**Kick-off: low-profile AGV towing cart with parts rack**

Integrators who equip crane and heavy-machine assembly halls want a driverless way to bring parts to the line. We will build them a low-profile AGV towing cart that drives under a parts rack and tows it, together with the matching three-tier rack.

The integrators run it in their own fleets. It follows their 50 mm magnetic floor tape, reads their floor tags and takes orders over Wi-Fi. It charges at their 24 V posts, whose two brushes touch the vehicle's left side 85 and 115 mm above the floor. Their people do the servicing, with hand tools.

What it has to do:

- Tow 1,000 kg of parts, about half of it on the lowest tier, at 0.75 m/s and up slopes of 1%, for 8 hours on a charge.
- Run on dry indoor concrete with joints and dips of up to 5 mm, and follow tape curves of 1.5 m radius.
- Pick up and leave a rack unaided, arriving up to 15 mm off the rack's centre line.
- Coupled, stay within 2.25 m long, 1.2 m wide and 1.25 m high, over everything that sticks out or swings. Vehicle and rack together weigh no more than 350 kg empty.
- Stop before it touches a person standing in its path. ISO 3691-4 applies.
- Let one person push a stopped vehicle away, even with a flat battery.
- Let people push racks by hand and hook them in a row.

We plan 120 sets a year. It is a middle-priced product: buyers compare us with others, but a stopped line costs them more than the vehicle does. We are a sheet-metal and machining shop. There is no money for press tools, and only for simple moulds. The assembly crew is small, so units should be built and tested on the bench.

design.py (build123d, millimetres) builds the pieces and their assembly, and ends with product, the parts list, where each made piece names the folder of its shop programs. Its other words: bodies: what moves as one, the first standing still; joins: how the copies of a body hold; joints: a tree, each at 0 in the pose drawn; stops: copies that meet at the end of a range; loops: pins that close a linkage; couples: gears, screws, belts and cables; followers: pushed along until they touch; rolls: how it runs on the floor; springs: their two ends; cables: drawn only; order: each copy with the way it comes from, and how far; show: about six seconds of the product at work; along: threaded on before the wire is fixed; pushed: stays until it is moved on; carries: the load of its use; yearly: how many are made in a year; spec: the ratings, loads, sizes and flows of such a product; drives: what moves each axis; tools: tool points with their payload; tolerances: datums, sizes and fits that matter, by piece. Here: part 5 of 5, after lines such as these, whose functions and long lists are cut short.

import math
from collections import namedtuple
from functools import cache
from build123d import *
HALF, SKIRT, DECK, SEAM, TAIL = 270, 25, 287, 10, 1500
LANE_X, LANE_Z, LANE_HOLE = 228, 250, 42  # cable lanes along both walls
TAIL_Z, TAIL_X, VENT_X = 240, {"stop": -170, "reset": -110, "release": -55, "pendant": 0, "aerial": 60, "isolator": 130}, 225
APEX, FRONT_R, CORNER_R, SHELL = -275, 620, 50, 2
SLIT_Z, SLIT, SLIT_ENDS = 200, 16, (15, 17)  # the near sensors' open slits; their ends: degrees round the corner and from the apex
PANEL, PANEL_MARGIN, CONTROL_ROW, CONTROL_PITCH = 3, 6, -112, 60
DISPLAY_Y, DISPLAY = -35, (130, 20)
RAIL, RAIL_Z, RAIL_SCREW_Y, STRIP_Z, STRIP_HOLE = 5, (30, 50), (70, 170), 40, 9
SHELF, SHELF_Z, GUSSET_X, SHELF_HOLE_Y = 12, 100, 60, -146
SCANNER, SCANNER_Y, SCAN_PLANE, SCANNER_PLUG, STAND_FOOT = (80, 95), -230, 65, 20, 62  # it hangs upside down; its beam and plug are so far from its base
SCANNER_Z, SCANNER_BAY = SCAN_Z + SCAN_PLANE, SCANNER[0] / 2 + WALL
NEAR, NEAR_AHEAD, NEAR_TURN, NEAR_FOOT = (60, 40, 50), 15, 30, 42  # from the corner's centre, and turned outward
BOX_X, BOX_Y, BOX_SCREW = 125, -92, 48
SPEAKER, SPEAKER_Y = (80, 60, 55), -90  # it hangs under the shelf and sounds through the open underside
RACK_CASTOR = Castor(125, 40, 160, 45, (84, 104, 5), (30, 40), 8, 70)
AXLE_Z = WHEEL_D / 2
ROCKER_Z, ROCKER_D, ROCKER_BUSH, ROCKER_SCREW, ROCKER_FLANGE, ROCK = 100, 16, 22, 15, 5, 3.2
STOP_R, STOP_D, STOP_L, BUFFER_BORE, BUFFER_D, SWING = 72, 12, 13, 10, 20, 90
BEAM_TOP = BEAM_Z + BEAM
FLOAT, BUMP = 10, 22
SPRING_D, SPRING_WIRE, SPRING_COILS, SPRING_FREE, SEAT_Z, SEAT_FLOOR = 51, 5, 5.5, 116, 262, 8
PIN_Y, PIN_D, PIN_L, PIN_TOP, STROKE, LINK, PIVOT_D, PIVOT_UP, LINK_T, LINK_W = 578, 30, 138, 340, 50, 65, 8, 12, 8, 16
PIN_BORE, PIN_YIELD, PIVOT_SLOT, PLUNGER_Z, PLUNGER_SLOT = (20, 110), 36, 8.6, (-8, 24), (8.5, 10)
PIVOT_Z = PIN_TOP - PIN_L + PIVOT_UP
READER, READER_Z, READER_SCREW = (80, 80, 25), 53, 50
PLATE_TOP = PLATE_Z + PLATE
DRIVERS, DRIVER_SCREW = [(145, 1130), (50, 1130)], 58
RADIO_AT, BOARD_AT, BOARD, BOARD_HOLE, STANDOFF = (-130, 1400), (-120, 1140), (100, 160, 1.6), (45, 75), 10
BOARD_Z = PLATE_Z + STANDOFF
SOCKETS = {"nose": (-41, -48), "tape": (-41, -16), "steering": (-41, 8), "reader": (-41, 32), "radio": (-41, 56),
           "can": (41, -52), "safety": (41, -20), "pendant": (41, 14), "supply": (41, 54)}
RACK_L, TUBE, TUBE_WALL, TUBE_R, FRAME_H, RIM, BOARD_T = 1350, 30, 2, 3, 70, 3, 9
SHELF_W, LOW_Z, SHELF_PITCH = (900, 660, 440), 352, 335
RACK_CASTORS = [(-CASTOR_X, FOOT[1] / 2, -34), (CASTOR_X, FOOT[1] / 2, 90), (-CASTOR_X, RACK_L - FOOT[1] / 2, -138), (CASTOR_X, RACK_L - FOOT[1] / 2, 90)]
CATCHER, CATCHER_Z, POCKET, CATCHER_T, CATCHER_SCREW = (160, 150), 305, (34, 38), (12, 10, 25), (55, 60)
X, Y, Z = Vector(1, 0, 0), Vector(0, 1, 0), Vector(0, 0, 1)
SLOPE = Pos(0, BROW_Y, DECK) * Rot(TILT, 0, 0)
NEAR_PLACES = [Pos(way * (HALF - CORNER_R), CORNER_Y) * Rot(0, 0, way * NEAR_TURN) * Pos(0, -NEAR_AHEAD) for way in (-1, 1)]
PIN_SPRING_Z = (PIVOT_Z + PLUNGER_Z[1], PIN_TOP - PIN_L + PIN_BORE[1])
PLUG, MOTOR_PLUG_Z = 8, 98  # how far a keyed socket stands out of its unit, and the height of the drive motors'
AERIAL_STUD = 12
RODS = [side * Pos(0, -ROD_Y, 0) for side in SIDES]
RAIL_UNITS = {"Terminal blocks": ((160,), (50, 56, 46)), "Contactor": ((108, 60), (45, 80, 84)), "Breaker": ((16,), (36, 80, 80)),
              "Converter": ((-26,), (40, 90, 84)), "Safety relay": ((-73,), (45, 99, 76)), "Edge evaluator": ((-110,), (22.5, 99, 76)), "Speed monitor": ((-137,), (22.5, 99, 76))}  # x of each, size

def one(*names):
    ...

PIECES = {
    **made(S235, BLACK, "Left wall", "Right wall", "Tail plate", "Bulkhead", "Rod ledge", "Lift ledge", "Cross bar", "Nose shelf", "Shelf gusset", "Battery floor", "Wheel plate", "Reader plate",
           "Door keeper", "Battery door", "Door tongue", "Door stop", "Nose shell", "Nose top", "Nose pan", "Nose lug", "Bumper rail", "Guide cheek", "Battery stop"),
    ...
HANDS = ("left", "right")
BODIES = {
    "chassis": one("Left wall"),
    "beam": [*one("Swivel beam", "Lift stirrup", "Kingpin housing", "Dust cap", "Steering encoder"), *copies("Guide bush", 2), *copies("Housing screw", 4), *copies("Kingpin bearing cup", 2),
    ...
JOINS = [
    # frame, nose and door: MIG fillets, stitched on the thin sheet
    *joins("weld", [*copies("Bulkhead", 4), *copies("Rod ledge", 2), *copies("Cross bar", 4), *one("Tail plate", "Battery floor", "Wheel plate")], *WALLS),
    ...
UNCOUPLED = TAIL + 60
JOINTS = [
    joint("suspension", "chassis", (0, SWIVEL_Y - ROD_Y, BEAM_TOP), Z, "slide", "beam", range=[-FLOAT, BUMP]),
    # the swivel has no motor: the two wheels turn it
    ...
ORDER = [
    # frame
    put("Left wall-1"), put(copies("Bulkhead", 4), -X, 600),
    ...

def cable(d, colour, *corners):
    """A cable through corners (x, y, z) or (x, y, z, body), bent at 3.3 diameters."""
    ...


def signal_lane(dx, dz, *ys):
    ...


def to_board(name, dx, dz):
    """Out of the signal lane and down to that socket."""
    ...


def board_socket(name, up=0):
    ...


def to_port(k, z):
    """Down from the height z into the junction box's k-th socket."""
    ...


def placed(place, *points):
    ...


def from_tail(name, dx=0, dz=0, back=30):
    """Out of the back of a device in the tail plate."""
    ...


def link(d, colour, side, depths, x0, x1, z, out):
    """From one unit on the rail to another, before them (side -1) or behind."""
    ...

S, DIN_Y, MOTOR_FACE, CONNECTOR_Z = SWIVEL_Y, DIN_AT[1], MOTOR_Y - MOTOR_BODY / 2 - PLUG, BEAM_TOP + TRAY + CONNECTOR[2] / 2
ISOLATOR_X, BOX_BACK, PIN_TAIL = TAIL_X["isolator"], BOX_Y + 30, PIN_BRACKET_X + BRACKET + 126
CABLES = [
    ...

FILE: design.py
    cable(4, "yellow", (15 - BOX_X, BOX_BACK, 128), (15 - BOX_X, BOX_BACK + 18, 128), (15 - BOX_X, BOX_BACK + 18, LANE_Z + 14), *signal_lane(-3, 14, BOX_BACK + 18, 1205),
          (-190, DIN_Y - 25, 279), (-74, DIN_Y - 25, 279), (-74, DIN_Y - 25, PLATE_TOP + 76)),
    *[cable(4, "yellow", (x - 25, y + 51, 208), (x - 25, y + dy, 208), (x - 25, y + dy, 245), (port, y + dy, 245), (port, DIN_Y - 30, 245)) for (x, y), dy, port in zip(DRIVERS, (77, 70), (-132, -142))],
    link(4, "yellow", 1, (49.5, 49.5), -110, -83, 215, 68), link(4, "yellow", 1, (49.5, 49.5), -137, -83, 200, 68), link(4, "blue", 1, (45, 49.5), -36, -63, 215, 68),
    *[cable(4, "yellow", *from_tail(name, dx), (x, 1378, 228), (x, DIN_Y + 49.5, 228)) for name, dx, x in (("stop", 0, -90), ("reset", 0, -76), ("release", -6, -61))],
    *[cable(4, "yellow", (-60, DIN_Y + y, PLATE_TOP + 76), (-60, DIN_Y + y, 279), (x, DIN_Y + y, 279), (x, DIN_Y + y, PLATE_TOP + 84)) for x, y in zip(RAIL_UNITS["Contactor"][0], (-10, 10))],
    cable(4, "yellow", (-56, DIN_Y - 49.5, 194), (-56, 1160, 194), (DRIVERS[1][0] - 40, 1160, 194)), cable(4, "yellow", (DRIVERS[1][0] + 40, 1160, 194), (DRIVERS[0][0] - 40, 1160, 194)),
    cable(4, "yellow", (-56, DIN_Y - 49.5, 229), (-56, 1150, 229), board_socket("safety", 39), board_socket("safety")),
    # board
    cable(5, "blue", (-34, DIN_Y - 45, 215), (-34, DIN_Y - 75, 215), board_socket("supply", 30), board_socket("supply")),
    cable(5, "blue", (-18, DIN_Y - 45, 212), (-18, 1140, 212), (DRIVERS[1][0] - 40, 1140, 212)), cable(5, "blue", (DRIVERS[1][0] + 40, 1140, 212), (DRIVERS[0][0] - 40, 1140, 212)),
    cable(5, "purple", board_socket("can"), board_socket("can", 22), (DRIVERS[1][0] - 40, BOARD_AT[1] + SOCKETS["can"][1], BOARD_Z + BOARD[2] + 22)),
    cable(5, "purple", (DRIVERS[1][0] + 40, 1100, 205), (DRIVERS[0][0] - 40, 1100, 205)),
    cable(5, "purple", (DRIVERS[0][0] + 22, DRIVERS[0][1] + 51, 208), (DRIVERS[0][0] + 22, DIN_Y - 28, 208)),
    cable(5, "purple", (-56, DIN_Y - 49.5, 204), (-56, 1172, 204), (DRIVERS[1][0] - 40, 1172, 204)),
    cable(5, "grey", board_socket("radio"), board_socket("radio", 25), (RADIO_AT[0] - 30, RADIO_AT[1] - 70, 196), (RADIO_AT[0] - 30, RADIO_AT[1] - 30, 196)),
    cable(3, "black", (RADIO_AT[0] + 30, RADIO_AT[1] + 30, 196), (RADIO_AT[0] + 30, 1448, 196), (TAIL_X["aerial"], 1448, 196), (TAIL_X["aerial"], 1465, TAIL_Z), (TAIL_X["aerial"], TAIL - AERIAL_STUD, TAIL_Z)),
    cable(5, "grey", board_socket("pendant"), board_socket("pendant", 81), (TAIL_X["pendant"], 1395, BOARD_Z + BOARD[2] + 81), *from_tail("pendant")[::-1]),
    cable(9, "grey", (-BOX_X, BOX_BACK, 140), (-BOX_X, BOX_BACK + 31, 140), *signal_lane(5, 5, BOX_BACK + 31), *to_board("nose", 5, 5)),
    cable(5, "grey", (-READER[0] / 2, PIN_Y + 25, 40), (-9 - LANE_X + 30, PIN_Y + 25, 40), (-9 - LANE_X, PIN_Y + 25, 110), *signal_lane(-9, -7, PIN_Y + 25), *to_board("reader", -9, -7)),
    # nose; the panel's devices are wired in a row, and its one lead is long enough to lay it beside the hatch
    cable(6, "grey", *[(0, SCANNER_Y + SCANNER[0] / 2 + PLUG + y, SCANNER_Z - SCANNER_PLUG) for y in (0, 22)], (0, -160, 182), (-BOX_X - 9, -160, 182), *to_port(1, 182)),
    *[cable(4, "grey", *placed(place, *[(0, NEAR[1] / 2 + PLUG + y, SLIT_Z) for y in (0, 30)]), (way * 180, BOX_Y - 15, 186), *to_port(k, 186)) for place, way, k in zip(NEAR_PLACES, (-1, 1), (0, 3))],
    cable(4, "grey", (-9, SPEAKER_Y - SPEAKER[1] / 2, 80), (-9, SHELF_HOLE_Y, 80), (-9, SHELF_HOLE_Y, 160), (-30, BOX_Y + 15, 182), *to_port(7, 182)),
    cable(4, "yellow", (0, APEX + SHELL + 1, STRIP_Z), (0, SHELF_HOLE_Y + 8, STRIP_Z), (0, SHELF_HOLE_Y + 8, 176), (9 - BOX_X, SHELF_HOLE_Y + 8, 176), *to_port(2, 176)),
    *[cable(5, "grey", *placed(SLOPE, (k * CONTROL_PITCH + 10, CONTROL_ROW, -33), ((k + 1) * CONTROL_PITCH - 10, CONTROL_ROW, -33))) for k in range(-2, 2)],
    cable(4, "grey", *placed(SLOPE, (0, DISPLAY_Y, -18), (0, DISPLAY_Y, -33), (0, CONTROL_ROW + 10, -33))),
    cable(7, "grey", *placed(SLOPE, *[(2 * CONTROL_PITCH, CONTROL_ROW, PANEL - z) for z in (46, 72)]), (110, -220, 198), (-BOX_X + 9, -220, 198), *to_port(6, 198)),
]

TOWED, TOP_SPEED = 1000, 750  # kg, mm a second
WHEEL_SPEED = round(math.degrees(TOP_SPEED / AXLE_Z))

TRAILING = {f"rack castor {k}": (270 - trail) % 360 - 180 for k, (_, _, trail) in enumerate(RACK_CASTORS, 1)}


def towing(distance, **more):
    return {"roll": distance, **{f"rack wheel {k}": math.degrees(distance / RACK_CASTOR.wheel * 2) for k in (1, 2, 3, 4)}, **more}


# To couple, it raises the pin and creeps under the catcher until the pin snaps up.
SHOW = [{"move": towing(250, **TRAILING), "seconds": 1}, {"move": towing(900), "seconds": 1.5}, {"move": {"pin crank": 180}, "seconds": 1},
        {"move": {"roll": 900 + UNCOUPLED, "rack": UNCOUPLED}, "seconds": 2.5}, {"move": {"swivel": 70}, "seconds": 0.8}, {"move": {"swivel": -70}, "seconds": 1},
        {"move": {"swivel": 0}, "seconds": 0.6}, {"move": {"lift crank": 180, "pin crank": 0}, "seconds": 1.2}]

product = {
    "name": "Tunnel-type towing AGV with three-tier rack",
    "yearly": 120,
    "pieces": PIECES, "bodies": BODIES, "joins": JOINS, "joints": JOINTS, "order": ORDER, "cables": CABLES,
    "stops": [{"joint": "suspension", "at": -FLOAT, "between": ["Guide bush-1", "Guide rod-1"]}, {"joint": "suspension", "at": BUMP, "between": ["Guide bush-1", "Spring seat-1"]},
              {"joint": "swivel", "at": SWING, "between": ["Stop pin-1", "Swivel buffer-1"]}, {"joint": "swivel", "at": -SWING, "between": ["Stop pin-1", "Swivel buffer-2"]},
              {"joint": "rocker", "at": -ROCK, "between": ["Carrier side-1", "Yoke-1"]}, {"joint": "rocker", "at": ROCK, "between": ["Carrier side-2", "Yoke-1"]},
              *[{"joint": "tow pin", "at": end, "between": one("Tow pin", "Pivot pin")} for end in (-PIN_YIELD, 0)]],
    "loops": [{"between": ["pin link", "pin plunger"], "at": [0, PIN_Y, PIVOT_Z], "axis": [1, 0, 0]}],
    "couples": [{"follows": f"{hand} motor", "drive": f"{hand} wheel", "between": [f"Motor sprocket-{k}", f"Wheel sprocket-{k}"], "belt": f"Chain-{k}"} for k, hand in enumerate(HANDS, 1)],
    "followers": [{"joint": "suspension", "between": ["Lift stirrup-1", "Lift roller-1"], "pushed": True}],  # the springs bring the beam back until the wheels meet the floor
    "springs": [*[{"copy": f"Suspension spring-{k}", "from": ["beam", list(rod.position + Z * BEAM_TOP)], "to": ["chassis", list(rod.position + Z * SEAT_Z)]} for k, rod in enumerate(RODS, 1)],
                {"copy": "Pin spring-1", "from": ["pin plunger", [0, PIN_Y, PIN_SPRING_Z[0]]], "to": ["tow pin", [0, PIN_Y, PIN_SPRING_Z[1]]]}],
    "rolls": {"along": [0, -1, 0], "wheels": [["left wheel", "Wheel tread-1"], ["right wheel", "Wheel tread-2"], ["rear wheel 1", "Rear wheel-1"], ["rear wheel 2", "Rear wheel-2"],
                                              ["nose wheel 1", "Nose castor wheel-1"], ["nose wheel 2", "Nose castor wheel-2"]]},
    # motor and gearing give a wheel 15.8 N m lasting, the drivers limit the peak; 1,120 N on the treads grip with 670 N at a friction of 0.6, against 640 N of peak pull
    "drives": [*[{"joint": f"{hand} wheel", "by": [f"Drive motor-{k}", f"Drive motor shaft-{k}"], "rated": 15, "peak": 24, "speed": WHEEL_SPEED, "brake": True} for k, hand in enumerate(HANDS, 1)],
               {"joint": "lift crank", "by": one("Lift motor", "Lift motor shaft"), "rated": 30, "peak": 45, "speed": 60, "brake": True},
               {"joint": "pin crank", "by": one("Pin motor", "Pin motor shaft"), "rated": 12, "peak": 20, "speed": 180}],
    "tools": [{"on": "Lower deck-1", "at": [0, RACK_L / 2, LOW_Z + TUBE + BOARD_T], "payload_kg": TOWED}],  # the load lies on all three decks
    "carries": [{"on": ["Lower deck-1"], "newtons": 5000}, {"on": ["Middle deck-1"], "newtons": 3000}, {"on": ["Top deck-1"], "newtons": 1800}],
    # the carrier is screwed together on a mandrel through both rocker bores, and its dowel holes are reamed so; its pieces then stay a set
    "tolerances": {"together": [["Carrier side", "Carrier end"]]},
    "show": SHOW,
    "spec": {"grams": 300000,
             "volts": 24, "watts": 170, "run_hours": 8,  # the watts are an estimate of the mean over a shift
             "loads": [{"on": "Tow pin-1", "newtons": 2000, "way": [0, 1, 0], "at": [0, PIN_Y, CATCHER_Z + 15]}]},
}
